We need one wheeled drive base for our demo robot this year. Just one: we're a two-person robotics start-up and the first thing people will see is this machine driving round halls and labs by radio. An arm or sensors come later, up to 10 kg, and we can't yet say where they'll sit, so they must bolt to the main frame without new holes. It must turn on the spot with that load, reach at least 1.8 m/s, and cross door strips and taped-down cables up to 10 mm high. Indoors and dry only.

Keep it within 700 x 700 mm on the floor and 400 mm high, so it goes through doors and into the car, and under 28 kg ready to run, because two of us carry it. I want one stop button reachable from above with nothing taken off, a stop when the radio drops out, and battery changes without tools. Put lights underneath for dim halls, and our name on the front.

Use what's on the shelf. There are two 12 V CIM motors (337 W, 5,310 rpm free, 2.42 N m stalled, 0.45 N m lasting; 64 mm across, 110 mm long, 8 mm keyed shaft, 19.05 mm pilot, two 10-32 holes 50.8 mm apart). The 12 V 18 Ah battery is 181 x 167 x 76 mm and 5.9 kg. The robot controller is 168 x 122 mm and the radio 56 x 90 x 25 mm. It's a middle-priced build: buy ordinary parts where you can, and spend on what has to last. A small machine shop will make the rest. It won't pay for a mould or die for one machine, and the two of us do the final assembly with hand tools.

---

**What the floor asks of the drive**

I allow 23.1 kg for the base with its battery, plus 10 kg of later equipment: 33.1 x 9.81 = 325 N, or 81 N a wheel on four wheels. Turning on the spot is the hard case, because the tyres must slide sideways. Pushing against a wall is limited by grip. A jammed wheel with a stalled motor is the abuse case.

**Four driven wheels and no steering**

Two driven wheels with castors would turn more easily. But castors carry part of the weight without driving, and a 100 mm castor sweeps a circle wider than the 96.7 mm bay between my rails. Steered wheels add pivots and at least one more motor. I drive all four wheels, one motor to each side, and turn by running the sides at different speeds.

The wheelbase is 453 mm and the track 497 mm. Balancing moments about the middle, the drive force in a turn is 0.67 of the grip. At a grip coefficient of 1 that is 2 x 0.67 x 81 x 0.0508 = 5.5 N m a side.

**A frame for an arm nobody has drawn**

A welded tube frame would be stiff enough, but every new arm position would need drilling. Sawn 25.4 mm T-slot bar in 6063-T6 takes a nut anywhere along its length. Four 584.2 mm rails lie as a pinwheel, so the two side rails are identical and every corner is a plain butt joint. Two inner rails, 340 mm apart, carry the machinery. Ahead of the gearboxes each has 240 mm of open top slot, with four spare nuts already in it.

Counting only the four lip strips of the section, each 9.45 x 2.2 mm and 11.6 mm from the axis, the second moment is 11,200 mm4. If all 325 N sat midway between the axles on two rails, each would see 162 x 453 / 4 = 18.4 N m, or 21 MPa. 6063-T6 yields at roughly 170 MPa.

**From 5,310 rpm to walking pace**

On 101.6 mm wheels, 1.8 m/s allows at most 15.7:1. I aim for 12 to 13:1, to leave something for drag. A single stage with a 14-tooth pinion would need some 170 teeth, over 210 mm across at module 1.25. Two stages of 14:50 give 12.76:1 and fit a case 127 mm square and 38.1 mm wide. Free speed is 416 rpm, or 2.2 m/s.

At 90% efficiency each side gives 0.45 x 12.76 x 0.9 = 5.2 N m lasting and 27.8 N m stalled. A turn at full load on a very grippy floor is therefore just above the lasting rating, which is acceptable for seconds at a time.

The gears are case-hardened 16MnCr5. In the second stage a stalled motor puts 8.6 / 0.00875 = 980 N on a tooth. Over a 9.5 mm face, with a form factor of 0.35, that is about 240 MPa at the root, where this steel endures about 430 MPa. Hexagon shafts in 42CrMo4 drive the gears without keys.

The 6061-T6 case is a slice of square tube between two plates, with two dowels lining up the bearing seats. The motor plate has no lightening hole, because one of 38 mm would let in dust and fingers. A plug closes the spare nut hole in the roof, which lets the wall serve either side. What stays open is a 2 mm gap round the end of the motor's shaft. Four bolts through the inner rail hold each gearbox, so chain pull cannot slide it along the slot. The motors lie end to end between the gearboxes with 66 mm between their tails.

**Chains and an overhung shaft**

The output shaft stands midway between the axles, so one size 35 chain runs forward and one back, 1:1 on 10-tooth sprockets. A gear train would need several more wheels on each side to cover 247 mm. The chains lie 20 mm apart, and the outer one overhangs its bearing by 31.6 mm on a bearing span of 33.4 mm, which multiplies its pull by 1.95.

If one rear wheel carries its whole side and slips, the chain pulls 162 x 0.0508 / 0.0154 = 535 N, which puts 1.04 kN on the outer bearing before the tooth load is added. A half-inch bearing has a static rating of about 2.4 kN. A jammed rear wheel against a full stall gives 27.8 / 0.0154 x 1.95 = 3.5 kN, and the tooth load adds up to 0.7 kN, which is too much for it. This part has to last, so the outer bearing is a 16005, 25 x 47 x 8 mm, rated at about 4.7 kN against those 4.2 kN. Its 8 mm fit into the 10 mm between the output gear and the front chain. It has no flange, and is pressed in until it stands 1.6 mm proud inside the output plate. The inner bearing sees 2.0 kN in the jam and keeps the half-inch size.

The output shaft is turned from round bar with a 25 mm seat for that bearing, and its hexagon is milled. The sprockets keep their half-inch bore, since ten teeth leave no room for a larger one. Where the shaft steps down to them, the jam bends it to 1,805 x 27.6 / 200 = 249 MPa. With the torque's 70 MPa of shear that makes 277 MPa. Quenched and tempered, as we buy it, 42CrMo4 yields at more than twice that. In running, the slipping wheel's 535 N bends it to 74 MPa; even tripled for the sharp step, that is below the 400 MPa or so it endures. A wheel caught at speed adds the rotor's momentum to these jam loads, and that peak is still to be worked out.

**Wheels held on both sides**

Each wheel sits between an inner and an outer rail, on a 12.68 mm C45 axle in two bought self-aligning pillow blocks. A wheel cantilevered outside the frame would be quicker to change, but would load its axle harder and take this frame past 700 mm in width. Acetal spacers swap places between front and rear to set the chain planes, so all four axles are alike. An aluminium hub, keyed to the axle, is pressed and screwed into each bought castor wheel. The jam bends a rear axle to 1,805 x 28.1 / 200 = 254 MPa, before torque and keyway. C45 yields at some 340 MPa normalised and 500 MPa cold-drawn, so the order must name the condition once those two are worked in.

The blocks slide in the slots to tension the chains. A wheel has 5.6 mm before it meets the end rail; after that, a pair of links comes out. Only bolt friction holds the blocks along the slots; a tightening torque that withstands up to 1.45 kN on an inner block in a jam must be settled before release, or a stop added on its gearbox side.

**Battery low, electronics above**

The battery lies on a 6.35 mm polycarbonate floor over the inner rails, under a hook-and-loop strap and between two cleats. Standing it on the deck would raise a quarter of the mass by 150 mm. The deck rests on a front bar across the gearbox roofs and a rear bar on two posts. The posts stand 428.6 mm apart, so the 181 mm battery slides out to the rear.

The 120 A main breaker doubles as the stop switch. A notch in the cover, 65 x 86 mm, would let one or two fingers down to its red button, but a moving machine must be stopped with the whole hand. So a red palm head, 40 mm across, stands over the cover. Its acetal rod slides in an aluminium bar across the notch and rests on the button. The notch ahead of the bar stays open, for fingers to reset the breaker. Two cold-cathode lamps hang under the floor.

**Supply and leads**

6 AWG cable runs from battery to plug, breaker and fuse block. By the short way the black lead to the plug would cross the notch about 30 mm ahead of the button, so it goes round ahead of the cover, beside the red one. A cable tie round the two, not drawn yet, must keep it from slipping back. Each motor has a bought speed controller behind a 40 A fuse, wired in 10 AWG. These have no current limit, so a long stall blows the fuse. The motor leads loop through the open middle and are tied to the front bar. Wires pass through the sheets in grommets.

**Making one of each**

At one machine a year nothing earns a mould. Bars are sawn and drilled in a jig, plates laser-cut and then bored, sheets routed, shafts and hubs turned, and gears hobbed. Chains, bearings, wheels and electrics are bought.

**Assembly and service**

The shop presses nuts, plugs, bearings, dowels and hubs. We join the frame through key holes, add the posts and rear bar, then bolt on finished gearboxes and complete axles from below. Axle bearings are locked once they have swivelled into line. The output sprockets and chains follow, then the loaded floor from the rear, the front bar, the wired deck and the cover with its palm head. First running is with the wheels raised.

**Check against the brief**

- Floor size: met, 612 x 615 mm over the pillow blocks and the nameplate screws, against 700 x 700 mm.
- Height: met, 373 mm of the 400 mm over the stop's palm head; the cover is at 336.6 mm.
- Mass: met, 23.3 kg as drawn; 4.7 kg remain for the chain covers. The 0.2 kg over my allowance moves the loads above by less than 1%.
- Speed: met, 2.2 m/s free; at 1.8 m/s each side still has about 5 N m for drag.
- 10 kg on the frame, no new holes: met, on the inner rails, at 21 MPa against 170 MPa.
- Turning on the spot under load: met for short turns, with 5.5 N m needed, 27.8 N m at stall, 5.2 N m lasting. Motor heating in repeated turns is to be tested.
- 10 mm strips: clearance met, 24.5 mm under the nameplate, the lowest fixed part; the climb is to be tested.
- Stop button: reach from above met, by a palm head over the cover with 6 mm of travel, for a button that stands 5 mm proud. That this stroke trips the breaker at every press, and that a door strip doesn't, is to be tested.
- Stop on radio loss: provided by the controllers, to be tested.
- Battery change without tools: met by strap and plug, if the spare battery has its own leads and plug.
- Lights: met, two 3 W lamps, each 310 mm long. Name: missed so far; a 267 x 102 mm plate is on the front rail, but its lettering waits for the name as you write it.
- Shelf parts, no moulds or dies, hand-tool final assembly: met.
- Cost: not costed; the shop's and the dealers' prices must be asked for and added up before release.

Weak spots I accept: chains without idlers, and no wheel sensors, so straight running depends on the driver.

A weak spot I don't accept: open chains without guards. Keeping fingers out of them is missed so far. A fixed cover on each side, bolted to the rails but clear of the inner rails' top slots, must keep fingers from the chains and sprockets, at some cost in mass; on its outside it ends at the rear wheel, whose 3.5 mm gap to the chain admits no finger. Still to be worked out is how it closes the chains from below as well, round axles that shift when the chains are tensioned, and how it goes on past the wheels.

The model that follows has neither the chain covers, nor the tie round the supply leads, nor the lettering yet. All hold up its release: the covers keep hands safe, the tie keeps the notch clear, and the name is what the halls are meant to see.

design.py (build123d, millimetres) builds the pieces and their assembly, and ends with product, the parts list, where each made piece names the folder of its shop programs. Its other words: bodies: what moves as one, the first standing still; joins: how the copies of a body hold; joints: a tree, each at 0 in the pose drawn; couples: gears, screws, belts and cables; rolls: how it runs on the floor; cables: drawn only; order: each copy with the way it comes from, and how far; show: about six seconds of the product at work; along: threaded on before the wire is fixed; carries: the load of its use; yearly: how many are made in a year; spec: the ratings, loads, sizes and flows of such a product; drives: what moves each axis. Part 1 of 3:

FILE: design.py
"""A four-wheel skid-steer base of T-slot extrusion. x to the right, y to the rear, z up; the nameplate is at -y."""
import math

from build123d import *


INCH = 25.4
SIDES = (-1, 1)  # left, right
ENDS = (-1, 1)  # front, rear
UP = (Align.CENTER, Align.CENTER, Align.MIN)
DOWN = (Align.CENTER, Align.CENTER, Align.MAX)
FLIP = Rot(180, 0, 0)
LEAD_IN = 0.4

# Unified threads: major diameter, pitch, clearance drill
QUARTER, QUARTER_PITCH, QUARTER_CLEAR = INCH / 4, INCH / 20, 6.8
NO10, NO10_PITCH, NO10_CLEAR = 4.83, INCH / 32, 5.1
NO8, NO8_PITCH, NO8_CLEAR = 4.17, INCH / 32, 4.6
NO6, NO6_PITCH, NO6_CLEAR = 3.5, INCH / 32, 4
QUARTER_WASHER = 1.6

# Extrusion, 10 series (1010)
BAR = INCH
SLOT_W, LIP, CAVITY_W, WEB, CORE_W, CORE_D = 6.5, 2.2, 14.6, 2.2, 9, 5.2
BAR_CORNER, FLUTE_W, FLUTE_DEEP, FLUTES_AT = 1.2, 2, 0.15, (-9.4, -5.8, 5.8, 9.4)
END_TAP_DEEP, ACCESS_D = 14, 5.2  # tapped ends and key holes of the end fasteners
CLIP_T, NUT_T, NUT_BOSS = 1, 2, 2

# Frame
FRAME = 24 * INCH
RAIL_LENGTH = FRAME - BAR  # the four outer rails lie as a pinwheel
RAIL_AT = RAIL_LENGTH / 2
INNER_LENGTH, INNER_X = FRAME - 2 * BAR, 170
WHEEL_D, WHEEL_W = 4 * INCH, 2 * INCH
AXLE_Z, AXLE_DROP = WHEEL_D / 2, 0.75 * INCH
FRAME_BOTTOM = AXLE_Z + AXLE_DROP
RAIL_Z, FRAME_TOP = FRAME_BOTTOM + BAR / 2, FRAME_BOTTOM + BAR
BOX = 5 * INCH  # height and length of a gearbox, height of a post
BOX_Y, BOX_Z, BOX_TOP = 24, FRAME_TOP + BOX / 2, FRAME_TOP + BOX
BOX_SCREW_OFF = 23.5
BOX_FEET, BOX_FOOT_HOLE = (-48, -BOX_SCREW_OFF, BOX_SCREW_OFF, 48), 6.6  # four bolts go up through the inner rail into each gearbox
POST_X = 227
FRONT_BAR_Y, FRONT_BAR_LENGTH, REAR_BAR_LENGTH = BOX_Y + BOX_SCREW_OFF, 14.5 * INCH, 2 * POST_X + BAR
SPARE_NUTS = [(-INNER_X, -62 - 31 * k) for k in range(4)] + [(INNER_X, -191 - 25 * k) for k in range(4)]
NAME_W, NAME_H, NAME_T, NAME_SCREW_X, NAME_RISE = 267, 102, 2, 123.5, 44
NAME_X = -18  # it is set to one side on its slide nuts

# Length, tapped ends, key holes from the side, upright holes and their size, for each bar
CORNER_HOLE = RAIL_LENGTH / 2 - BAR / 2
INNER_HOLES = [s * INNER_X - BAR / 2 for s in SIDES]
SIDE_RAIL = (RAIL_LENGTH, [-1], [CORNER_HOLE], [], 0)
FRONT_RAIL = (RAIL_LENGTH, [-1], [*INNER_HOLES, CORNER_HOLE], [], 0)
REAR_RAIL = (RAIL_LENGTH, [-1], [*INNER_HOLES, CORNER_HOLE], [s * POST_X - BAR / 2 for s in SIDES], ACCESS_D)
INNER_RAIL = (INNER_LENGTH, ENDS, [], [BOX_Y + y for y in BOX_FEET], BOX_FOOT_HOLE)
POST = (BOX, ENDS, [], [], 0)
FRONT_BAR = (FRONT_BAR_LENGTH, [], [], [s * INNER_X for s in SIDES], QUARTER_CLEAR)
REAR_BAR = (REAR_BAR_LENGTH, [], [], [s * POST_X for s in SIDES], ACCESS_D)

# Inch ball bearings: bore, outside, width, inner ring's outside, flange
R8 = (INCH / 2, 1.125 * INCH, 7.94, 19.5, 31.1)
R6 = (0.375 * INCH, 0.875 * INCH, 7.14, 14.5, 24.6)
CHAIN_BEARING = (25, 47, 8, 33, 0)  # metric 16005, without a flange; it carries the pull of the chains
FLANGE_T = 1.57
SHAFT_FIT, SEAT_PRESS = 0.02, 0.02
R8_SEAT, R6_SEAT, CHAIN_SEAT = R8[1] - SEAT_PRESS, R6[1] - SEAT_PRESS, CHAIN_BEARING[1] - SEAT_PRESS

# Gearbox case; x is counted outward from the middle of the robot
PLATE_T, WALL_W, WALL_T = 3 * INCH / 16, 1.125 * INCH, INCH / 8
BOX_IN = 146.5
WALL_X = BOX_IN + PLATE_T
WALL_OUT = WALL_X + WALL_W
BOX_OUT = WALL_OUT + PLATE_T
WALL_SCREW_AT = INNER_X - (WALL_X + WALL_W / 2)
CLINCH_HOLE, CLINCH_SHANK = 8.7, 8.79
BOX_BOLT_OFF = BOX / 2 - 6
BOX_BOLTS = [(BOX_Y + e * BOX_BOLT_OFF, BOX_Z + s * BOX_BOLT_OFF) for e in ENDS for s in SIDES]
# Two dowels hold the plates' bearing seats in line: tight in the motor plate, sliding in the output plate
DOWEL_D, DOWEL_LENGTH, DOWELS_AT = INCH / 4, BOX_OUT - BOX_IN, [(-18, 214), (70, 116)]
DOWEL_TIGHT, DOWEL_SLIDING = 0.249 * INCH, 0.251 * INCH

# Spur gears, two stages of 14:50
MODULE = 1.25
PRESSURE_ANGLE, BACKLASH = 20, 0.08
SMALL_TEETH, LARGE_TEETH, SHIFT = 14, 50, 0.3
STAGE = LARGE_TEETH / SMALL_TEETH
CENTRES = MODULE * (SMALL_TEETH + LARGE_TEETH) / 2
OUTPUT_AT = (0, 150)
CLUSTER_AT = (OUTPUT_AT[0] + CENTRES, OUTPUT_AT[1])
MOTOR_ANGLE = 200  # seen from the cluster shaft, from upright toward the rear
MOTOR_AT = (CLUSTER_AT[0] + CENTRES * math.sin(math.radians(MOTOR_ANGLE)), CLUSTER_AT[1] + CENTRES * math.cos(math.radians(MOTOR_ANGLE)))
CLUSTER_TURN = -90
PINION_TURN = MOTOR_ANGLE - 180 + ((MOTOR_ANGLE - CLUSTER_TURN) * LARGE_TEETH - 180) / SMALL_TEETH
GEAR_FACE, GEAR_BOSS, GEAR_LENGTH = 9.5, 1.6, 12.6
CLUSTER_BOSS_D, OUTPUT_BOSS_D, BOSS_ROOT_R = 14, 29, 0.8
CLUSTER_HEX, OUTPUT_HEX, HEX_PLAY, HEX_CORNER = R6[0], R8[0], 0.18, 0.55
HEX_LENGTH = 2 * GEAR_LENGTH
HEX_X = WALL_X + (WALL_W - HEX_LENGTH) / 2
OUTPUT_GEAR_AT = HEX_LENGTH - GEAR_BOSS - GEAR_FACE
RING_GROOVE_D, RING_D, RING_T, RING_GROOVE_W = 12, 23, 1.3, 1.35  # DIN 6799 size 12; its groove takes little more than the hexagon's corners
PINION_X, PINION_FACE, PINION_LENGTH, PINION_HUB_D, PINION_SCREW_AT = HEX_X + 0.8, 11, 19, 15, 15
PINION_KEY, PINION_KEY_LENGTH, PINION_KEY_TOP, PINION_KEYWAY_TOP = 2, 16, 4.8, 5  # DIN 6885, 2 x 2
PINION_SCREW, PINION_SCREW_TURN = 3, 90  # it bears on the shaft, beside the key, and is set in thread locker

# CIM motor face: pilot, two 10-32 holes, keyed shaft
MOTOR_D, MOTOR_LENGTH, MOTOR_CAP, MOTOR_TAIL = 64, 110, 8, 7
PILOT_D, PILOT_HOLE, MOTOR_SCREWS, MOTOR_SHAFT_D, MOTOR_SHAFT_LENGTH = 19.05, 19.1, 2 * INCH, 8, 1.4 * INCH
SHAFT_END_HOLE = 12  # in the output plate, for the end of the motor's shaft
MOTOR_LEADS = (-4, 4)
MOTOR_LEAD_OFF = 21

# ANSI 35 chain and its sprockets
CHAIN_PITCH, BUSH_D, CHAIN_INSIDE, LINK_T, PIN_D, PIN_LENGTH = 0.375 * INCH, 5.08, 4.78, 1.25, 3.6, 11.4
INNER_LINK_H, OUTER_LINK_H = 8.8, 7.6
SPROCKET_TEETH, RUN_LINKS = 10, 26
LINK_SAG = 0.3  # degrees from link to link along each run
PITCH_R = CHAIN_PITCH / 2 / math.sin(math.pi / SPROCKET_TEETH)
SEAT_R, SEAT_ANGLE, FLANK_R = 2.6, 120, 9  # the middle of the tooth gaps that ISO 606 allows
SPROCKET_D, TOOTH_W, TOOTH_TAPER = 35, 4.3, (2.5, 0.6)
SPROCKET_LENGTH, SPROCKET_NECK_D, SPROCKET_HUB_D, SPROCKET_HUB_AT = 15, 19.5, 24.6, 8.4
SPROCKET_SCREW_AT, SET_SCREW_LENGTH = (SPROCKET_HUB_AT + SPROCKET_LENGTH) / 2, 3 * INCH / 16
CHAIN_CENTRES = CHAIN_PITCH * math.sin(math.radians(RUN_LINKS * LINK_SAG / 2)) / math.sin(math.radians(LINK_SAG / 2))
CHAIN_DROP = OUTPUT_AT[1] - AXLE_Z
AXLE_Y = math.sqrt(CHAIN_CENTRES**2 - CHAIN_DROP**2)

# Axles; half-inch shafts take a 1/8 in square key (ANSI B17.1)
SHAFT_D, HUB_BORE = R8[0] - SHAFT_FIT, 0.502 * INCH  # bearings slide on, and so do the hubs, which are reamed oversize
KEY, KEY_FLOOR, KEYWAY_TOP, SPROCKET_KEY, WHEEL_KEY = INCH / 8, 4.55, 7.9, 14, 38
SET_SCREWS = [(0, KEY_FLOOR + KEY), (90, SHAFT_D / 2)]  # one bears on the key, one on the shaft
# Pressed-steel pillow blocks; each bearing swivels in a ball seat, and its collar, which faces the wheel, locks to the axle with two set screws
BLOCK_LENGTH, BLOCK_W, BLOCK_SHEET, BLOCK_BOSS_W, BLOCK_ROOT_R, BLOCK_BOLTS = 90, 28, 2, 11, 6, 68
SWIVEL_D, SWIVEL_W, COLLAR_D, COLLAR_END, COLLAR_SCREW_AT, COLLAR_SCREWS = 1.25 * INCH, 10, 19.5, 11, 8, (135, 225)
BLOCK_FOOT, BLOCK_BOSS_R = 2 * BLOCK_SHEET, SWIVEL_D / 2 + BLOCK_SHEET
SHORT_SPACER, SPACER_D, LONG_SPACER_D, SPACER_BORE = 5, 19, 27, 13
CHAIN_STEP = LONG_SPACER = SPROCKET_LENGTH + SHORT_SPACER
STACK_X = INNER_X + COLLAR_END
FRONT_CHAIN_X = STACK_X + SPROCKET_LENGTH - TOOTH_W / 2
CHAIN_X = {-1: FRONT_CHAIN_X, 1: FRONT_CHAIN_X + CHAIN_STEP}
HUB_X = STACK_X + SPROCKET_LENGTH + SHORT_SPACER + LONG_SPACER
END_FLOAT = 0.2
CORE_OUTSIDE, CORE_DISH, WHEEL_BORE, HUB_PRESS = 57, 2, 30.16, 0.08  # castor wheel with a 1-3/16 in bore
HUB_NOSE = 4  # it sets the wheel off from the rear chain
WHEEL_X = HUB_X + HUB_NOSE - CORE_DISH
HUB_FLANGE_D, HUB_FLANGE_T, HUB_FLANGE_AT = 47, 5, HUB_NOSE + WHEEL_W - 2 * CORE_DISH
# Four countersunk screws hold the wheel's core to the hub's flange
WHEEL_SCREW_D, WHEEL_SCREW_HEAD, WHEEL_SCREW_LENGTH, WHEEL_SCREW_R, WHEEL_SCREW_TURNS = 3, 6, 20, 19.5, (45, 135, 225, 315)
HUB_LENGTH = RAIL_AT - COLLAR_END - END_FLOAT - HUB_X
AXLE_X, AXLE_LENGTH = 151, 147
AXLE_KEYWAYS = [(STACK_X - AXLE_X, HUB_X - SHORT_SPACER - AXLE_X),  # for the sprocket in either place
                (WHEEL_X + (WHEEL_W - WHEEL_KEY) / 2 - AXLE_X, WHEEL_X + (WHEEL_W + WHEEL_KEY) / 2 - AXLE_X)]
OUTPUT_END = CHAIN_X[1] - TOOTH_W / 2 + SPROCKET_LENGTH - HEX_X
OUTPUT_KEYWAY = (CHAIN_X[-1] - TOOTH_W / 2 - HEX_X, OUTPUT_END + KEY)

# Polycarbonate sheets
SHEET_T, SHEET_CORNER, ROUTER_R = INCH / 4, 2, 3.5
DECK_Z = BOX_TOP + BAR
DECK_TOP = DECK_Z + SHEET_T
STANDOFF, STANDOFF_HEX, STANDOFF_TAP, STANDOFF_DRILL, TAP_DRILL_NO8 = 3 * INCH, INCH / 4, 10, 13, 3.4
COVER_Z = DECK_TOP + STANDOFF
STANDOFFS = [(s * x, y) for x, y in ((171, 65), (210, 246)) for s in SIDES]
DECK_EDGE = [(184, 31), (233, 270), (233, FRAME / 2)]
COVER_EDGE = [(182, 28), (229, 249), (229, 273)]
NOTCH_X, NOTCH_Y = (-119, -54), 114  # the hand's way to the main breaker
DECK_BOLTS = [(s * INNER_X, FRONT_BAR_Y) for s in SIDES]
DECK_SCREWS = [(s * 203, RAIL_AT) for s in SIDES]
WIRE_HOLE_D, DECK_WIRE_HOLES = 16, [(-150, 250), (6, 150)]
GROMMET_BORE, GROMMET_D, GROMMET_LIP = 12, 20, 2
WIRE_CLIP, CLIP_WAY, WIRE_CLIPS = 19, (11, 7), [((60, 218), -9), ((70, 122), -28)]  # under the deck
TIE_W, TIE_T, TIE_HEAD, TIE_HOLE_D, BAR_TIE_X = 3.5, 1, (5.5, 4, 5), 5, -56
BAR_TIE_HOLE = (BAR_TIE_X, FRONT_BAR_Y + BAR / 2 + 3)
FLOOR_W, FLOOR_Y, FLOOR_TOP = 368, (89, FRAME / 2), FRAME_TOP + SHEET_T
FLOOR_SCREWS = [(s * INNER_X, y) for s in SIDES for y in (110, 262)]
FLOOR_WIRE_HOLE = (68, 222)

# Battery, 12 V 18 Ah, lying on its side under the strap, and the lamps under its floor
BATTERY, BATTERY_AT, BATTERY_POST_X, BATTERY_LEDGE = (181, 167, 76), (-55, 191), 78, 58
STRAP_W, STRAP_T, STRAP_SLOT = 34, 1.5, (40, 4)
STRAP_SLOTS = [(BATTERY_AT[0], BATTERY_AT[1] + e * (BATTERY[1] + STRAP_T) / 2) for e in ENDS]
# The strap holds it down and lengthwise; a cleat on each side, screwed on from under the floor, holds it sideways
CLEAT, CLEAT_LENGTH, CLEAT_CHAMFER, CLEAT_PLAY, CLEAT_Y, CLEAT_HOLES = INCH / 2, 70, 1.5, 0.5, 210, [(0, e * 20) for e in ENDS]
CLEATS_AT = [(BATTERY_AT[0] + s * ((BATTERY[0] + CLEAT) / 2 + CLEAT_PLAY), CLEAT_Y) for s in SIDES]
LAMP_LENGTH, LAMP_CUBE, LAMP_Y = 310, 15, (101, 246)
LAMP_CUBES = [(s * (LAMP_LENGTH - LAMP_CUBE) / 2, 0) for s in SIDES]
RADIO, RADIO_AT, RADIO_TURN, TAPE_T = (56, 90, 25), (105, 173), -30, 1.5

# Speed controller, a bought Victor 884: twelve transistors under a 40 mm fan; its +x end faces the motor leads
DRIVERS_AT, DRIVER_TURN = [(8.5, 82), (101, 82)], -33
DRIVER, DRIVER_CORNER, DRIVER_WALL, DRIVER_FLOOR, DRIVER_ROOF, DRIVER_ROOF_T = (70, 57), 4, 1.6, 1.5, 13, 2.5
BOARD, BOARD_T, BOARD_Z, BOARD_CORNER = (64, 51), 1.6, 5.5, 2
BOSS_D, DRIVER_MOUNTS, DRIVER_CASE_SCREWS = 8, [(27, 20.5), (-27, -20.5)], [(27, -20.5), (-27, 20.5)]
BOARD_MOUNT_D, TAPPING_PILOT = 3.7, 2.3
M3, M3_CLEAR, CASE_SCREW_LENGTH = 3, 3.2, 12
TERMINALS, TERMINAL_D, TERMINAL_H, TERMINAL_HOLE = [(e * 27, s * 8) for e in ENDS for s in SIDES], 7, 6.5, 5.5
FAN, FAN_H, FAN_HOLES, FAN_Z = 40, 20, 32, 31
FAN_POSTS = [(e * FAN_HOLES / 2, s * FAN_HOLES / 2) for e in ENDS for s in SIDES]
FET_RING, FET_PITCH, FET_WINDOW, FET_Z = 16, 7, (44, 22), 14
FET_BODY, FET_TAB, FET_HOLE_D, FET_HOLE_Z, FET_LEG = (10, 3.2, 9), (10, 1.3, 15.5), 3.7, 12.7, (0.8, 0.5)  # TO-220
FETS = [Rot(0, 0, turn) * Pos(FET_RING, k * FET_PITCH - 1, FET_Z) for turn in (0, 90, 180, 270) for k in (-1, 0, 1)]
PULSE_HEADER, DRIVER_LED, HEADER_PITCH = (-16, -22.5), (16, -22.5), 2.54

# Bought units on the deck: place of each, and its mounting holes from there
BREAKER_AT, BREAKER_FOOT = (-87, 98), 12
BREAKER_MOUNTS, BREAKER_STUDS = [(14, -29), (-14, 29)], [(-14, -29), (14, 29)]
GROUND_AT, GROUND_MOUNTS, GROUND_H = (-150, 92), [(-23, 0), (23, 0)], 22
PANEL_AT, PANEL, PANEL_MOUNTS, PANEL_STUD = (-142, 182), (48, 86, 16), [(16, -36), (-16, 36)], (10, 33)
PANEL_WAYS = [-21, -8, 5, 18]
MAXI_AT, MAXI, MAXI_MOUNTS, MAXI_WAYS = (-47, 212), (74, 48, 42), [(0, -30), (0, 30)], [-14, 0, 14]
BRAIN_AT, BRAIN_TRAY, BRAIN_BOX, BRAIN_BOX_X = (106, 186), (168, 122, 10), (148, 102, 27), -3
BRAIN_MOUNTS, BRAIN_PORTS, BRAIN_PORT_Z = [(79, -56), (-79, 56)], [-35, -3, 29], 19
BRAIN_POWER_TABS, BRAIN_BACKUP_TABS = [(78, 48), (78, 55)], [(54, 56), (66, 56)]
BRAIN_PULSE_X, BRAIN_PULSE_Y = [-62, -57, 22], -56
BRAIN_BUTTONS, BRAIN_PINS_AT, BRAIN_PINS = [(x, BRAIN_PULSE_Y) for x in (12, 29)], (-80.5, -2), (2, 36)
RELAY_AT, RELAY, RELAY_MOUNTS = (166, 97), (30, 36, 11), [(-9, 12), (9, 4)]
RELAY_IN, RELAY_OUT = [-13, -4], [(-9, -11), (-1, -11)]
MOUNT_H = 11  # ears of the bought units
LUG_T, RING_TERMINAL_T, STUD_HOLE, POST_HOLE = 1.6, 0.8, 6.6, 3.7
CRIMP_NECK, CRIMP_BARREL, CRIMP_WALL = 4, 13, 1.1
STUD_WASHER_D, CAP_BORE, CAP_WALL, CAP_H = 13, 12.6, 1.4, 13.5  # caps over the battery's and the breaker's studs
PLUG_AT, PLUG_LEAN, PLUG, PLUG_NOSE, PLUG_WIRE_X = (-77, 16, 269), 16, (36.6, 48, 16), 15, 8  # SB50, hanging on its leads

# Under the cover: the backup pack with its two plugs, and the lamps' inverters
PACK_AT, CELL_D, CELL_LENGTH, CELL_PITCH = (-35, 244), 14.5, 50, 14  # six AA cells
PACK_STRAP_W, PACK_SLOT = 15, (20, 4)
PACK_SLOT_AT = (PACK_AT[0], PACK_AT[1] - CELL_LENGTH / 2 - TIE_T / 2)
INVERTER, INVERTER_AT, INVERTER_TURN = (24, 94, 13), (68, 158), -4
PACK_PLUGS = [((93, 200, 310), -40), ((111, 262, 321), 195)]

# Palm head over the breaker's button; its rod slides in a bar across the cover's notch
COVER_TOP, BUTTON_AT, BUTTON_TOP = COVER_Z + SHEET_T, (BREAKER_AT[0] + 10, BREAKER_AT[1]), DECK_TOP + 43
STOP_BAR, STOP_BAR_X, STOP_BAR_HOLES = (105, 0.75 * INCH, INCH / 2), sum(NOTCH_X) / 2, [(s * 42.5, 0) for s in SIDES]
STOP_ROD_D, STOP_GUIDE_D, STOP_FOOT_D, STOP_COLLAR_D, STOP_COLLAR_T, STOP_STROKE = 10, 10.2, 6, 14, 4, 6
STOP_COLLAR_TOP = COVER_TOP - BUTTON_TOP - 0.5
STOP_ROD_LENGTH = COVER_TOP + STOP_BAR[2] + STOP_STROKE - BUTTON_TOP
PALM_D, PALM_H, PALM_STUD_D, PALM_STUD_LENGTH = 40, 18, 6, 12


# ---------------------------------------------------------------- sketches


def polar(r, degrees):
    return Vector(r * math.cos(math.radians(degrees)), r * math.sin(math.radians(degrees)))


def half_section(points):
    """Half the section of a round piece, from (radius, height) points."""
    with BuildSketch(Plane.XZ) as sketch:
        Polygon(*points, align=None)
    return sketch.sketch


def bar_outline():
    """Corners of the extrusion's outside, counterclockwise: four faces, each with its T-slot and flutes."""
    top, slope = BAR / 2, WEB / math.sqrt(2)
    slot = [(SLOT_W / 2, top), (SLOT_W / 2, top - LIP), (CAVITY_W / 2, top - LIP), (CAVITY_W / 2, CAVITY_W / 2 + slope), (CORE_W / 2 - slope, CORE_W / 2)]
    flutes = [p for at in FLUTES_AT[:1:-1] for p in ((at + FLUTE_W / 2, top), (at, top - FLUTE_DEEP), (at - FLUTE_W / 2, top))]
    half = flutes + slot
    face = [(top, top), *half, *[(-t, n) for t, n in half[::-1]]]
    return [(t * c - n * s, t * s + n * c) for c, s in ((1, 0), (0, 1), (-1, 0), (0, -1)) for t, n in face]


def bar_section():
    with BuildSketch(Plane.YZ) as sketch:
        Polygon(*bar_outline(), align=None)
        fillet([v for v in sketch.vertices() if min(abs(v.X), abs(v.Y)) > BAR / 2 - 0.01], BAR_CORNER)
        Circle(CORE_D / 2, mode=Mode.SUBTRACT)
    return sketch.sketch


def tip_radius(teeth, shift):
    return MODULE * (teeth / 2 + 1 + shift)


def gear_outline(teeth, shift, z=0):
    """Involute teeth, the first on +x."""
    alpha = math.radians(PRESSURE_ANGLE)
    base, tip, root = MODULE * teeth / 2 * math.cos(alpha), tip_radius(teeth, shift), MODULE * (teeth / 2 - 1.25 + shift)
    at_base = (math.pi / 2 + 2 * shift * math.tan(alpha) - BACKLASH / MODULE) / teeth + math.tan(alpha) - alpha

    def half(r):
        roll = math.acos(min(base / r, 1))
        return math.degrees(at_base - math.tan(roll) + roll)

    low = root + 0.35 * MODULE
    flank = [(r, half(r)) for r in (low, (low + tip) / 2, tip)]
    foot = (root, half(low) + math.degrees(0.25 * MODULE / root))
    with BuildSketch(Plane.XY.offset(z)) as sketch:
        with BuildLine():
            for k in range(teeth):
                mid, step = k * 360 / teeth, 360 / teeth
                for way in (-1, 1):
                    Line(polar(foot[0], mid + way * foot[1]), polar(low, mid + way * half(low)))
                    ThreePointArc(*[polar(r, mid + way * a) for r, a in flank])
                Line(polar(tip, mid - half(tip)), polar(tip, mid + half(tip)))
                Line(polar(foot[0], mid + foot[1]), polar(foot[0], mid + step - foot[1]))
        make_face()
    return sketch.sketch


def sprocket_outline():
    """A seat for each bush, the first on +x; the flanks leave it on a tangent and curve away, so that a worn chain can ride up."""
    step, tip = 360 / SPROCKET_TEETH, SPROCKET_D / 2
    flank = polar(PITCH_R, 0) + polar(SEAT_R + FLANK_R, 180 - SEAT_ANGLE / 2)
    mouth = math.degrees(math.atan2(flank.Y, flank.X) - math.acos((tip**2 + flank.length**2 - FLANK_R**2) / (2 * tip * flank.length)))
    with BuildSketch() as sketch:
        with BuildLine():
            for k in range(SPROCKET_TEETH):
                mid = k * step
                lips = [polar(PITCH_R, mid) + polar(SEAT_R, mid + way * (180 - SEAT_ANGLE / 2)) for way in SIDES]
                for way, lip in zip(SIDES, lips):
                    RadiusArc(lip, polar(tip, mid + way * mouth), -way * FLANK_R)
                ThreePointArc(lips[0], polar(PITCH_R - SEAT_R, mid), lips[1])
                RadiusArc(polar(tip, mid + mouth), polar(tip, mid + step - mouth), -tip)
        make_face()
    return sketch.sketch


def hexagon(across_flats, z=0):
    """A corner points to +x."""
    with BuildSketch(Plane.XY.offset(z)) as sketch:
        RegularPolygon(across_flats / 2, 6, major_radius=False)
    return sketch.sketch


def hex_bore(shaft):
    with BuildSketch() as sketch:
        add(hexagon(shaft + HEX_PLAY))
        fillet(sketch.vertices(), HEX_CORNER)
    return sketch.sketch


def keyway(width, top):
    with BuildSketch() as sketch:
        Rectangle(top, width, align=(Align.MIN, Align.CENTER))
    return sketch.sketch


def key_seat(start, end):
    """An end-milled seat along a half-inch shaft, on its +x side."""
    with BuildSketch(Plane.YZ.offset(KEY_FLOOR)) as sketch:
        with Locations((0, (start + end) / 2)):
            SlotOverall(end - start, KEY, rotation=90)
    return sketch.sketch


def block_outline():
    """A pillow block seen along its axle, +x up: a strap round the bearing, and a base with a cradle."""
    foot = AXLE_DROP - BLOCK_FOOT
    with BuildSketch() as sketch:
        Circle(BLOCK_BOSS_R)
        Rectangle(AXLE_DROP, 2 * BLOCK_BOSS_R, align=(Align.MIN, Align.CENTER))
        with Locations((foot, 0)):
            Rectangle(BLOCK_FOOT, BLOCK_LENGTH, align=(Align.MIN, Align.CENTER))
        fillet([v for v in sketch.vertices() if abs(v.X - foot) < 0.01 and abs(v.Y) < BLOCK_BOSS_R + 0.01], BLOCK_ROOT_R)
        Rectangle(AXLE_DROP - BLOCK_SHEET, SWIVEL_D, align=(Align.MIN, Align.CENTER), mode=Mode.SUBTRACT)
        Circle(BLOCK_BOSS_R)
    return sketch.sketch


def ball_section(width):
    """Half the section of the pillow block's ball, between two flat faces."""
    with BuildSketch(Plane.XZ) as sketch:
        Circle(SWIVEL_D / 2)
        Rectangle(SWIVEL_D, width, align=(Align.MIN, Align.CENTER), mode=Mode.INTERSECT)
    return sketch.sketch


def sheet_outline(edge, notch=False):
    """A sheet that is even about the middle, from the corners of its right edge."""
    front = edge[0][1]
    corners = [*edge, *[(-x, y) for x, y in edge[::-1]]]
    if notch:
        corners += [(NOTCH_X[0], front), (NOTCH_X[0], NOTCH_Y), (NOTCH_X[1], NOTCH_Y), (NOTCH_X[1], front)]
    with BuildSketch() as sketch:
        Polygon(*corners, align=None)
        inside = [v for v in sketch.vertices() if notch and abs(v.Y - NOTCH_Y) < 0.01]
        fillet([v for v in sketch.vertices() if v not in inside], SHEET_CORNER)
        if notch:
            fillet([v for v in sketch.vertices() if abs(v.Y - NOTCH_Y) < 0.01], ROUTER_R)
    return sketch.sketch


def band_section(y0, y1, z0, z1, t):
    """A strap or tie of thickness t, drawn tight round a rectangle."""
    with BuildSketch(Plane.YZ) as sketch:
        with Locations(((y0 + y1) / 2, (z0 + z1) / 2)):
            RectangleRounded(y1 - y0 + 2 * t, z1 - z0 + 2 * t, t)
            Rectangle(y1 - y0, z1 - z0, mode=Mode.SUBTRACT)
    return sketch.sketch


def shifted(at, points, turn=0):
    """Points of a unit, as they lie when it stands at that place."""
    c, s = math.cos(math.radians(turn)), math.sin(math.radians(turn))
    return [(at[0] + x * c - y * s, at[1] + x * s + y * c) for x, y in points]


def on_plate(*places):
    """(y, z) in the robot as (x, y) on a gearbox plate."""
    return [(y - BOX_Y, z - BOX_Z) for y, z in places]


# ---------------------------------------------------------------- frame


def make_bar(length, tapped, level, upright, upright_d):
    with BuildPart() as part:
        extrude(bar_section(), length / 2, both=True)
        for end in tapped:
            with Locations((end * (length - END_TAP_DEEP) / 2, 0, 0)):
                Cylinder(QUARTER / 2, END_TAP_DEEP, rotation=(0, 90, 0), mode=Mode.SUBTRACT)
        for x in level:
            with Locations((x, 0, 0)):
                Cylinder(ACCESS_D / 2, BAR, rotation=(90, 0, 0), mode=Mode.SUBTRACT)
        for x in upright:
            with Locations((x, 0, 0)):
                Cylinder(upright_d / 2, BAR, mode=Mode.SUBTRACT)
    return part.part


def make_side_rail():
    return make_bar(*SIDE_RAIL)


def make_front_rail():
    return make_bar(*FRONT_RAIL)


def make_rear_rail():
    return make_bar(*REAR_RAIL)


def make_inner_rail():
    return make_bar(*INNER_RAIL)


def make_post():
    return make_bar(*POST)


def make_front_bar():
    return make_bar(*FRONT_BAR)


def make_rear_bar():
    return make_bar(*REAR_BAR)


NAME_HOLES = [(s * NAME_SCREW_X, 0) for s in SIDES]


def make_nameplate():
    with BuildPart() as part:
        with BuildSketch():
            with Locations((0, NAME_RISE - NAME_H / 2)):
                RectangleRounded(NAME_W, NAME_H, 1)
            with Locations(*NAME_HOLES):
                Circle(QUARTER_CLEAR / 2, mode=Mode.SUBTRACT)
        extrude(amount=NAME_T)
    return part.part


# ---------------------------------------------------------------- gearbox


WALL_HOLES = [*[(BOX / 2, e * BOX_SCREW_OFF) for e in ENDS], *[(-BOX / 2, y) for y in BOX_FEET]]


def make_gearbox_wall():
    """A slice of square tube, its axis on z and its roof at +x. Clinch nuts go into the floor's holes and the roof's rear one; the front one lets it serve either side, and is plugged."""
    with BuildPart() as part:
        with BuildSketch():
            Rectangle(BOX, BOX)
            Rectangle(BOX - 2 * WALL_T, BOX - 2 * WALL_T, mode=Mode.SUBTRACT)
        extrude(amount=WALL_W / 2, both=True)
        with Locations(*[(x, y, WALL_SCREW_AT) for x, y in WALL_HOLES]):
            Cylinder(CLINCH_HOLE / 2, 4 * WALL_T, rotation=(0, 90, 0), mode=Mode.SUBTRACT)
    return part.part


PLATE_SEATS = list(zip(on_plate(OUTPUT_AT, CLUSTER_AT), (R8_SEAT, R6_SEAT)))
MOTOR_SEAT = (*on_plate(MOTOR_AT), PILOT_HOLE)
MOTOR_SCREWS_AT = [(MOTOR_AT[0] + e * MOTOR_SCREWS / 2, MOTOR_AT[1]) for e in ENDS]
MOTOR_PLATE = ([*PLATE_SEATS, MOTOR_SEAT], DOWEL_TIGHT, [], on_plate(*BOX_BOLTS, *MOTOR_SCREWS_AT))
OUTPUT_PLATE = ([(*on_plate(OUTPUT_AT), CHAIN_SEAT), PLATE_SEATS[1]], DOWEL_SLIDING, [(*on_plate(MOTOR_AT), SHAFT_END_HOLE)], on_plate(*BOX_BOLTS))


def make_plate(seats, dowel_d, openings, holes):
    """Alike from both faces, so that it serves the left and the right gearbox."""
    with BuildPart() as part:
        with BuildSketch():
            Rectangle(BOX, BOX)
            for at, d in seats + openings:
                with Locations(at):
                    Circle(d / 2, mode=Mode.SUBTRACT)
            with Locations(*on_plate(*DOWELS_AT)):
                Circle(dowel_d / 2, mode=Mode.SUBTRACT)
        extrude(amount=PLATE_T)
        chamfer(part.edges().filter_by(GeomType.CIRCLE), LEAD_IN)
        with Locations(*[(x, y, PLATE_T) for x, y in holes]):
            Hole(NO10_CLEAR / 2)
    return part.part


def make_motor_plate():
    return make_plate(*MOTOR_PLATE)


def make_output_plate():
    return make_plate(*OUTPUT_PLATE)


# Gear blanks: (radius, height) from the lower face to the upper
SMALL_TIP, LARGE_TIP = tip_radius(SMALL_TEETH, SHIFT), tip_radius(LARGE_TEETH, -SHIFT)
PINION_BLANK = [(SMALL_TIP, 0), (SMALL_TIP, PINION_FACE), (PINION_HUB_D / 2, PINION_FACE), (PINION_HUB_D / 2, PINION_LENGTH)]
SMALL_GEAR_BLANK = [(SMALL_TIP, 0), (SMALL_TIP, GEAR_LENGTH - 1), (CLUSTER_BOSS_D / 2, GEAR_LENGTH - 1), (CLUSTER_BOSS_D / 2, GEAR_LENGTH)]
CLUSTER_GEAR_BLANK = [(CLUSTER_BOSS_D / 2, 0), (CLUSTER_BOSS_D / 2, GEAR_BOSS), (LARGE_TIP, GEAR_BOSS), (LARGE_TIP, GEAR_BOSS + GEAR_FACE), (CLUSTER_BOSS_D / 2, GEAR_BOSS + GEAR_FACE), (CLUSTER_BOSS_D / 2, GEAR_LENGTH)]
OUTPUT_GEAR_BLANK = [(LARGE_TIP, 0), (LARGE_TIP, GEAR_FACE), (OUTPUT_BOSS_D / 2, GEAR_FACE), (OUTPUT_BOSS_D / 2, GEAR_FACE + GEAR_BOSS)]


def bored(outside, d):
    """The half section of a round piece with a bore that has a lead-in at both ends."""
    length = outside[-1][1]
    return half_section([*outside, (d / 2 + LEAD_IN, length), (d / 2, length - LEAD_IN), (d / 2, LEAD_IN), (d / 2 + LEAD_IN, 0)])


def solid_section(outside):
    return half_section([(0, outside[0][1]), *outside, (0, outside[-1][1])])


def make_pinion():
    with BuildPart() as part:
        revolve(bored(PINION_BLANK, MOTOR_SHAFT_D), Axis.Z)
        extrude(gear_outline(SMALL_TEETH, SHIFT), PINION_LENGTH, dir=(0, 0, 1), mode=Mode.INTERSECT)
        extrude(keyway(PINION_KEY, PINION_KEYWAY_TOP), PINION_LENGTH, mode=Mode.SUBTRACT)
        with Locations(Rot(0, 0, PINION_SCREW_TURN) * Pos(0, 0, PINION_SCREW_AT) * Rot(0, 90, 0)):
            Cylinder(PINION_SCREW / 2, PINION_HUB_D, align=UP, mode=Mode.SUBTRACT)
    return part.part


def make_hex_gear(blank, teeth, shift, hex_size):
    with BuildPart() as part:
        revolve(bored(blank, hex_size), Axis.Z)
        if teeth == LARGE_TEETH:
            roots = [e for e in part.edges().filter_by(GeomType.CIRCLE) if abs(e.radius - blank[-1][0]) < 0.01 and 0.01 < e.center().Z < blank[-1][1] - 0.01]
            fillet(roots, BOSS_ROOT_R)
        extrude(gear_outline(teeth, shift), blank[-1][1], dir=(0, 0, 1), mode=Mode.INTERSECT)
        extrude(hex_bore(hex_size), blank[-1][1], mode=Mode.SUBTRACT)
    return part.part


def make_small_gear():
    return make_hex_gear(SMALL_GEAR_BLANK, SMALL_TEETH, SHIFT, CLUSTER_HEX)


def make_cluster_gear():
    return make_hex_gear(CLUSTER_GEAR_BLANK, LARGE_TEETH, -SHIFT, CLUSTER_HEX)


def make_output_gear():
    return make_hex_gear(OUTPUT_GEAR_BLANK, LARGE_TEETH, -SHIFT, OUTPUT_HEX)


def hex_shaft_profile(hex_size, start, end):
    """Journals from start and to end; the hexagon between them begins at 0."""
    r, corner = (hex_size - SHAFT_FIT) / 2, hex_size * 0.6
    return [(r - LEAD_IN, start), (r, start + LEAD_IN), (r, 0), (corner, 0), (corner, HEX_LENGTH), (r, HEX_LENGTH), (r, end - LEAD_IN), (r - LEAD_IN, end)]


CLUSTER_SHAFT = hex_shaft_profile(CLUSTER_HEX, -7, HEX_LENGTH + 7)
OUTPUT_SHAFT = hex_shaft_profile(OUTPUT_HEX, -8, OUTPUT_END)
# The seat of the larger bearing; the output gear stands against it
OUTPUT_SEAT_R, OUTPUT_SEAT_END = (CHAIN_BEARING[0] - SHAFT_FIT) / 2, WALL_OUT - FLANGE_T + CHAIN_BEARING[2] - HEX_X
OUTPUT_SEAT = [(OUTPUT_SEAT_R, HEX_LENGTH), (OUTPUT_SEAT_R, OUTPUT_SEAT_END - LEAD_IN), (OUTPUT_SEAT_R - LEAD_IN, OUTPUT_SEAT_END),
               (SHAFT_D / 2 + LEAD_IN, OUTPUT_SEAT_END), (SHAFT_D / 2, OUTPUT_SEAT_END + LEAD_IN)]


def make_cluster_shaft():
    with BuildPart() as part:
        revolve(solid_section(CLUSTER_SHAFT), Axis.Z)
        extrude(hexagon(CLUSTER_HEX), 2 * HEX_LENGTH, both=True, mode=Mode.INTERSECT)
    return part.part


def make_output_shaft():
    with BuildPart() as part:
        revolve(solid_section(OUTPUT_SHAFT), Axis.Z)
        extrude(hexagon(OUTPUT_HEX), OUTPUT_END, both=True, mode=Mode.INTERSECT)
        revolve(solid_section(OUTPUT_SEAT), Axis.Z)
        with BuildSketch(Plane.XY.offset(OUTPUT_GEAR_AT)):
            Circle(OUTPUT_HEX)
            Circle(RING_GROOVE_D / 2, mode=Mode.SUBTRACT)
        extrude(amount=-RING_GROOVE_W, mode=Mode.SUBTRACT)
        extrude(key_seat(*OUTPUT_KEYWAY), KEY, mode=Mode.SUBTRACT)
    return part.part


# ---------------------------------------------------------------- chain drive and axles

SPROCKET_BLANK = [
    (SPROCKET_D / 2 - TOOTH_TAPER[0], 0), (SPROCKET_D / 2, TOOTH_TAPER[1]), (SPROCKET_D / 2, TOOTH_W - TOOTH_TAPER[1]), (SPROCKET_D / 2 - TOOTH_TAPER[0], TOOTH_W),
    (SPROCKET_NECK_D / 2, TOOTH_W), (SPROCKET_NECK_D / 2, SPROCKET_HUB_AT), (SPROCKET_HUB_D / 2, SPROCKET_HUB_AT),
    (SPROCKET_HUB_D / 2, SPROCKET_LENGTH - LEAD_IN), (SPROCKET_HUB_D / 2 - LEAD_IN, SPROCKET_LENGTH)]
AXLE = [(SHAFT_D / 2 - 2 * LEAD_IN, 0), (SHAFT_D / 2, 2 * LEAD_IN), (SHAFT_D / 2, AXLE_LENGTH - 2 * LEAD_IN), (SHAFT_D / 2 - 2 * LEAD_IN, AXLE_LENGTH)]
HUB_R = (WHEEL_BORE + HUB_PRESS) / 2
HUB_FACE = HUB_FLANGE_AT + HUB_FLANGE_T
HUB = [(SPACER_D / 2, 0), (SPACER_D / 2, HUB_NOSE), (HUB_R - LEAD_IN, HUB_NOSE), (HUB_R, HUB_NOSE + 3 * LEAD_IN), (HUB_R, HUB_FLANGE_AT), (HUB_FLANGE_D / 2, HUB_FLANGE_AT),
       (HUB_FLANGE_D / 2, HUB_FACE - LEAD_IN), (HUB_FLANGE_D / 2 - LEAD_IN, HUB_FACE), (SPACER_D / 2, HUB_FACE), (SPACER_D / 2, HUB_LENGTH)]
WHEEL_SCREWS = [(p.X, p.Y) for p in (polar(WHEEL_SCREW_R, turn) for turn in WHEEL_SCREW_TURNS)]
SHORT_SPACER_PROFILE = [(SPACER_D / 2, 0), (SPACER_D / 2, SHORT_SPACER)]
LONG_SPACER_PROFILE = [(LONG_SPACER_D / 2, 0), (LONG_SPACER_D / 2, LONG_SPACER)]


def make_sprocket():
    with BuildPart() as part:
        revolve(bored(SPROCKET_BLANK, HUB_BORE), Axis.Z)
        extrude(sprocket_outline(), SPROCKET_LENGTH, dir=(0, 0, 1), mode=Mode.INTERSECT)
        extrude(keyway(KEY, KEYWAY_TOP), SPROCKET_LENGTH, mode=Mode.SUBTRACT)
        with Locations(*[Rot(0, 0, turn) * Pos(0, 0, SPROCKET_SCREW_AT) * Rot(0, 90, 0) for turn, _ in SET_SCREWS]):
            Cylinder(NO8 / 2, SPROCKET_HUB_D / 2, align=UP, mode=Mode.SUBTRACT)
    return part.part


def make_axle():
    with BuildPart() as part:
        revolve(solid_section(AXLE), Axis.Z)
        for seat in AXLE_KEYWAYS:
            extrude(key_seat(*seat), KEY, mode=Mode.SUBTRACT)
    return part.part


def make_wheel_hub():
    with BuildPart() as part:
        revolve(bored(HUB, HUB_BORE), Axis.Z)
        extrude(keyway(KEY, KEYWAY_TOP), HUB_LENGTH, mode=Mode.SUBTRACT)
        with Locations(*[(x, y, HUB_FACE) for x, y in WHEEL_SCREWS]):
            Cylinder(M3_CLEAR / 2, HUB_FLANGE_T, align=DOWN, mode=Mode.SUBTRACT)
            Cone(M3_CLEAR / 2, WHEEL_SCREW_HEAD / 2, (WHEEL_SCREW_HEAD - M3_CLEAR) / 2, align=DOWN, mode=Mode.SUBTRACT)
    return part.part


def make_short_spacer():
    with BuildPart() as part:
        revolve(bored(SHORT_SPACER_PROFILE, SPACER_BORE), Axis.Z)
    return part.part


def make_long_spacer():
    with BuildPart() as part:
        revolve(bored(LONG_SPACER_PROFILE, SPACER_BORE), Axis.Z)
    return part.part


# ---------------------------------------------------------------- sheets

SMALL_MOUNTS = [
    *[p for at in DRIVERS_AT for p in shifted(at, DRIVER_MOUNTS, DRIVER_TURN)],
    *shifted(GROUND_AT, GROUND_MOUNTS), *shifted(PANEL_AT, PANEL_MOUNTS), *shifted(MAXI_AT, MAXI_MOUNTS),
    *shifted(BRAIN_AT, BRAIN_MOUNTS), *shifted(RELAY_AT, RELAY_MOUNTS)]
FLOOR_EDGE = [(FLOOR_W / 2, y) for y in FLOOR_Y]
# Holes by their diameter, and slots as (place, length, width), for each sheet
DECK_HOLES = {NO6_CLEAR: SMALL_MOUNTS, NO8_CLEAR: STANDOFFS, TIE_HOLE_D: [BAR_TIE_HOLE],
              QUARTER_CLEAR: DECK_BOLTS + DECK_SCREWS + shifted(BREAKER_AT, BREAKER_MOUNTS), WIRE_HOLE_D: DECK_WIRE_HOLES}
STOP_SCREWS = shifted((STOP_BAR_X, BUTTON_AT[1]), STOP_BAR_HOLES)
COVER_HOLES, COVER_SLOTS = {NO8_CLEAR: STANDOFFS, NO10_CLEAR: STOP_SCREWS}, [(PACK_SLOT_AT, *PACK_SLOT)]
CLEAT_SCREWS = [p for at in CLEATS_AT for p in shifted(at, CLEAT_HOLES)]
FLOOR_HOLES = {NO10_CLEAR: CLEAT_SCREWS, QUARTER_CLEAR: FLOOR_SCREWS, WIRE_HOLE_D: [FLOOR_WIRE_HOLE]}
FLOOR_SLOTS = [(at, *STRAP_SLOT) for at in STRAP_SLOTS]


def make_sheet(outline, holes, slots):
    with BuildPart() as part:
        with BuildSketch():
            add(outline)
            for d, places in holes.items():
                with Locations(*places):
                    Circle(d / 2, mode=Mode.SUBTRACT)
            for at, length, width in slots:
                with Locations(at):
                    SlotOverall(length, width, mode=Mode.SUBTRACT)
        extrude(amount=SHEET_T)
    return part.part


def make_deck():
    return make_sheet(sheet_outline(DECK_EDGE), DECK_HOLES, [])


def make_cover():
    return make_sheet(sheet_outline(COVER_EDGE, notch=True), COVER_HOLES, COVER_SLOTS)


def make_battery_floor():
    return make_sheet(sheet_outline(FLOOR_EDGE), FLOOR_HOLES, FLOOR_SLOTS)


def make_battery_cleat():
    """Square bar, tapped through; its chamfers lead the battery in."""
    with BuildPart() as part:
        Box(CLEAT, CLEAT_LENGTH, CLEAT, align=UP)
        chamfer(part.edges().filter_by(Axis.Y).group_by(Axis.Z)[-1], CLEAT_CHAMFER)
        with Locations(*[(x, y, CLEAT) for x, y in CLEAT_HOLES]):
            Hole(NO10 / 2)
    return part.part


def make_stop_bridge():
    """Flat bar, tapped at its ends, with a guide for the stop's rod."""
    with BuildPart() as part:
        Box(*STOP_BAR, align=UP)
        with Locations(*[(x, y, STOP_BAR[2]) for x, y in STOP_BAR_HOLES]):
            Hole(NO10 / 2)
        with Locations((BUTTON_AT[0] - STOP_BAR_X, 0, STOP_BAR[2])):
            Hole(STOP_GUIDE_D / 2)
    return part.part


def make_stop_rod():
    """Its foot stands on the breaker's button; its collar keeps it under the bar."""
    foot, collar, rod = STOP_FOOT_D / 2, STOP_COLLAR_D / 2, STOP_ROD_D / 2
    with BuildPart() as part:
        revolve(solid_section([(foot, 0), (foot, STOP_COLLAR_TOP - STOP_COLLAR_T), (collar, STOP_COLLAR_TOP - STOP_COLLAR_T),
                               (collar, STOP_COLLAR_TOP), (rod, STOP_COLLAR_TOP), (rod, STOP_ROD_LENGTH)]), Axis.Z)
        with Locations((0, 0, STOP_ROD_LENGTH)):
            Cylinder(PALM_STUD_D / 2, PALM_STUD_LENGTH + 1, align=DOWN, mode=Mode.SUBTRACT)
    return part.part


# ---------------------------------------------------------------- bought: speed controller


def make_driver_base():
    """A floor with a rim that locates the case, and four bosses under the board"""
    inside = [side - 2 * DRIVER_WALL - 0.6 for side in DRIVER]
    with BuildPart() as part:
        with BuildSketch():
            RectangleRounded(*DRIVER, DRIVER_CORNER)
        extrude(amount=DRIVER_FLOOR)
        with BuildSketch(Plane.XY.offset(DRIVER_FLOOR)):
            RectangleRounded(*inside, DRIVER_CORNER - DRIVER_WALL)
            RectangleRounded(inside[0] - 2.4, inside[1] - 2.4, 1.2, mode=Mode.SUBTRACT)
        extrude(amount=2)
        with Locations(*DRIVER_MOUNTS, *DRIVER_CASE_SCREWS):
            Cylinder(BOSS_D / 2, BOARD_Z, align=UP)
        for places, d in ((DRIVER_MOUNTS, NO6_CLEAR), (DRIVER_CASE_SCREWS, M3)):
            with Locations(*places):
                Cylinder(d / 2, BOARD_Z, align=UP, mode=Mode.SUBTRACT)
    return part.part


def make_driver_board():
    with BuildPart() as part:
        with BuildSketch():
            RectangleRounded(*BOARD, BOARD_CORNER)
            for places, d in ((DRIVER_MOUNTS, BOARD_MOUNT_D), (DRIVER_CASE_SCREWS, M3_CLEAR), (TERMINALS, TERMINAL_HOLE)):
                with Locations(*places):
                    Circle(d / 2, mode=Mode.SUBTRACT)
        extrude(amount=BOARD_T)
        with Locations(*[Pos(0, 0, -BOARD_Z) * fet for fet in FETS]):
            Box(*FET_BODY, align=(Align.CENTER, Align.MIN, Align.MIN))
            with Locations(*[(x, FET_BODY[1] / 2) for x, _ in HEADER_PINS]):
                Box(*FET_LEG, FET_Z - BOARD_Z - BOARD_T, align=DOWN)
    return part.part


def make_transistor_tab():
    """The tinned back of a transistor."""
    with BuildPart() as part:
        with BuildSketch(Plane.XZ):
            Rectangle(FET_TAB[0], FET_TAB[2], align=(Align.CENTER, Align.MIN))
            with Locations((0, FET_HOLE_Z)):
                Circle(FET_HOLE_D / 2, mode=Mode.SUBTRACT)
        extrude(amount=FET_TAB[1])
    return part.part


def make_driver_case():
    """The transistors stand in its cross-shaped window, between the four posts that carry the fan."""
    board_top = BOARD_Z + BOARD_T
    with BuildPart() as part:
        with BuildSketch(Plane.XY.offset(DRIVER_FLOOR)):
            RectangleRounded(*DRIVER, DRIVER_CORNER)
        extrude(amount=DRIVER_ROOF - DRIVER_FLOOR)
        chamfer(part.edges().group_by(Axis.Z)[-1], DRIVER_WALL)
        with BuildSketch(Plane.XY.offset(DRIVER_FLOOR)):
            RectangleRounded(DRIVER[0] - 2 * DRIVER_WALL, DRIVER[1] - 2 * DRIVER_WALL, DRIVER_CORNER - DRIVER_WALL)
        extrude(amount=DRIVER_ROOF - DRIVER_FLOOR - DRIVER_ROOF_T, mode=Mode.SUBTRACT)
        with Locations(*[(x, y, board_top) for x, y in DRIVER_MOUNTS + DRIVER_CASE_SCREWS]):
            Cylinder(BOSS_D / 2, DRIVER_ROOF - board_top, align=UP)
        with Locations(*[(x, y, DRIVER_ROOF) for x, y in FAN_POSTS]):
            Cylinder(BOSS_D / 2, FAN_Z - DRIVER_ROOF, align=UP)
        with Locations(*[(e * TERMINALS[-1][0], 0, DRIVER_ROOF) for e in ENDS]):
            Box(9, DRIVER_WALL, 5, align=UP)  # barriers between the terminals
        with BuildSketch(Plane.XY.offset(DRIVER_ROOF)):
            RectangleRounded(*FET_WINDOW, 1)
            RectangleRounded(*FET_WINDOW, 1, rotation=90)
            with Locations(*TERMINALS):
                Circle(TERMINAL_D / 2 + 0.3)
            with Locations(*DRIVER_MOUNTS):
                Circle(NO6_CLEAR / 2)
            with Locations(*DRIVER_CASE_SCREWS):
                Circle(M3_CLEAR / 2)
            with Locations(PULSE_HEADER):
                Rectangle(3 * HEADER_PITCH + 0.6, HEADER_PITCH + 0.6)
            with Locations(DRIVER_LED):
                Circle(1.5)
        extrude(amount=board_top - DRIVER_ROOF, mode=Mode.SUBTRACT)
        with Locations(*[(x, y, FAN_Z) for x, y in FAN_POSTS]):
            Cylinder(TAPPING_PILOT / 2, 15, align=DOWN, mode=Mode.SUBTRACT)
    return part.part


# ---------------------------------------------------------------- bought: fasteners


def make_screw(d, length, head):
    """An inch screw; its shank points to -z. head: button, socket, pan, hex or set."""
    head_r, head_h = {"button": (0.87 * d, 0.53 * d), "socket": (0.82 * d, d), "pan": (0.96 * d, 0.7 * d), "hex": (0.87 * d, 0.63 * d), "set": (0, 0)}[head]
    with BuildPart() as part:
        revolve(solid_section([(0.4 * d, -length), (d / 2, 0.1 * d - length), (d / 2, 0)]), Axis.Z)
        if head == "hex":
            extrude(hexagon(2 * head_r), head_h)
        elif head == "socket":
            Cylinder(head_r, head_h, align=UP)
        elif head != "set":
            with BuildSketch(Plane.XZ):
                with BuildLine():
                    Polyline((0.4 * d, head_h), (0, head_h), (0, 0), (head_r, 0), (head_r, 0.25 * head_h))
                    RadiusArc((head_r, 0.25 * head_h), (0.4 * d, head_h), -d)
                make_face()
            revolve(axis=Axis.Z)
        if head != "hex":
            extrude(hexagon(d * (0.5 if head == "set" else 0.6), head_h), -0.4 * d, mode=Mode.SUBTRACT)
    return part.part


def make_tapping_screw(length):
    with BuildPart() as part:
        revolve(solid_section([(0.3, -length), (1.45, 2.3 - length), (1.45, 0), (2.75, 0), (2.75, 1.4), (1.8, 2.4)]), Axis.Z)
        with Locations((0, 0, 2.4)):
            for turn in (0, 90):
                Box(3, 0.7, 1.5, rotation=(0, 0, turn), align=DOWN, mode=Mode.SUBTRACT)
    return part.part


def make_wheel_screw():
    """The top of its countersunk head is z = 0."""
    r, head = WHEEL_SCREW_D / 2, WHEEL_SCREW_HEAD / 2
    with BuildPart() as part:
        revolve(solid_section([(0.3, -WHEEL_SCREW_LENGTH), (r, WHEEL_SCREW_D - WHEEL_SCREW_LENGTH), (r, r - head), (head, 0)]), Axis.Z)
        for turn in (0, 90):
            Box(WHEEL_SCREW_D, 0.7, 1.2, rotation=(0, 0, turn), align=DOWN, mode=Mode.SUBTRACT)
    return part.part


def make_nut(d, across_flats, height, collar):
    """With a nylon collar on top, or else a toothed washer beneath."""
    with BuildPart() as part:
        extrude(hexagon(across_flats), height - collar)
        if collar:
            Cylinder(0.46 * across_flats, height, align=UP)
        else:
            Cylinder(STUD_WASHER_D / 2, 0.8, align=UP)
        Cylinder(d / 2, height, align=UP, mode=Mode.SUBTRACT)
    return part.part


def make_washer():
    with BuildPart() as part:
        Cylinder(7.9, QUARTER_WASHER, align=UP)
        Cylinder(3.55, QUARTER_WASHER, align=UP, mode=Mode.SUBTRACT)
    return part.part

def make_standoff():
    with BuildPart() as part:
        extrude(hexagon(STANDOFF_HEX), STANDOFF)
        with Locations((0, 0, STANDOFF_TAP / 2), (0, 0, STANDOFF - STANDOFF_TAP / 2)):
            Cylinder(NO8 / 2, STANDOFF_TAP, mode=Mode.SUBTRACT)
        with Locations((0, 0, STANDOFF_DRILL / 2), (0, 0, STANDOFF - STANDOFF_DRILL / 2)):
            Cylinder(TAP_DRILL_NO8 / 2, STANDOFF_DRILL, mode=Mode.SUBTRACT)
    return part.part


def make_dowel_pin():
    r = DOWEL_D / 2
    with BuildPart() as part:
        revolve(solid_section([(r - LEAD_IN, 0), (r, LEAD_IN), (r, DOWEL_LENGTH - LEAD_IN), (r - LEAD_IN, DOWEL_LENGTH)]), Axis.Z)
    return part.part


def make_clinch_nut():
    with BuildPart() as part:
        revolve(half_section([(QUARTER / 2, -1.4), (CLINCH_SHANK / 2, -1.4), (CLINCH_SHANK / 2, 0), (5.5, 0), (5.5, 4.3), (QUARTER / 2, 4.3)]), Axis.Z)
    return part.part


def make_roof_plug():
    """The top of the gearbox roof is z = 0."""
    with BuildPart() as part:
        Cylinder(5.5, 1.5, align=UP)
        Cylinder(CLINCH_SHANK / 2, WALL_T, align=DOWN)
    return part.part


def make_palm_head():
    """Its stud points to -z and is set in thread locker."""
    with BuildPart() as part:
        Cylinder(PALM_D / 2, PALM_H, align=UP)
        fillet(part.edges().group_by(Axis.Z)[-1], 6)
        Cylinder(PALM_STUD_D / 2, PALM_STUD_LENGTH, align=DOWN)
    return part.part


def make_slide_nut():
    """z = 0 bears on the lips of the slot."""
    with BuildPart() as part:
        with BuildSketch():
            RectangleRounded(24, 11.6, 2)
        extrude(amount=-NUT_T)
        Cylinder(4, NUT_T + NUT_BOSS, align=DOWN)
        Cylinder(QUARTER / 2, NUT_T + NUT_BOSS, align=DOWN, mode=Mode.SUBTRACT)
    return part.part


def make_end_clip():
    """It lies behind the lips of one bar; its wings reach into the slots of the other and keep it from turning."""
    with BuildPart() as part:
        with Locations((0, 0, LIP)):
            Box(24, 12.5, CLIP_T, align=UP)
            Cylinder(QUARTER_CLEAR / 2, CLIP_T, align=UP, mode=Mode.SUBTRACT)
        with Locations(*[(e * 11.5, 0, LIP) for e in ENDS]):
            Box(CLIP_T, SLOT_W - 0.2, LIP + 3, align=DOWN)
    return part.part


def make_retaining_ring():
    with BuildPart() as part:
        with BuildSketch():
            Circle(RING_D / 2)
            Circle(RING_GROOVE_D / 2, mode=Mode.SUBTRACT)
            Rectangle(RING_D, 10.1, align=(Align.MIN, Align.CENTER), mode=Mode.SUBTRACT)
        extrude(amount=RING_T)
    return part.part


def make_key(size, length):
    """It stands on x = 0, along z."""
    with BuildPart() as part:
        with BuildSketch(Plane.YZ):
            SlotOverall(length, size, rotation=90)
        extrude(amount=size)
    return part.part


def make_band(width, *section):
    with BuildPart() as part:
        extrude(band_section(*section), width / 2, both=True)
    return part.part


def make_lead_tie():
    """It holds the motor leads to the front bar; its head is at the upper front corner."""
    front = FRONT_BAR_Y - BAR / 2 - AWG10 - 2
    with BuildPart() as part:
        extrude(band_section(front, BAR_TIE_HOLE[1] - 1.7, BOX_TOP, DECK_TOP, TIE_T), TIE_W / 2, both=True)
        with Locations((0, front, DECK_TOP)):
            Box(*TIE_HEAD, align=(Align.CENTER, Align.MAX, Align.CENTER))
    return part.part


def make_tape(length, width):
    with BuildPart() as part:
        Box(length, width, TAPE_T, align=UP)
    return part.part


# ---------------------------------------------------------------- bought: drive


def make_inner_ring(bore, outside, width, ring_d, flange_d):
    with BuildPart() as part:
        revolve(bored([(ring_d / 2, 0), (ring_d / 2, width)], bore), Axis.Z)
    return part.part
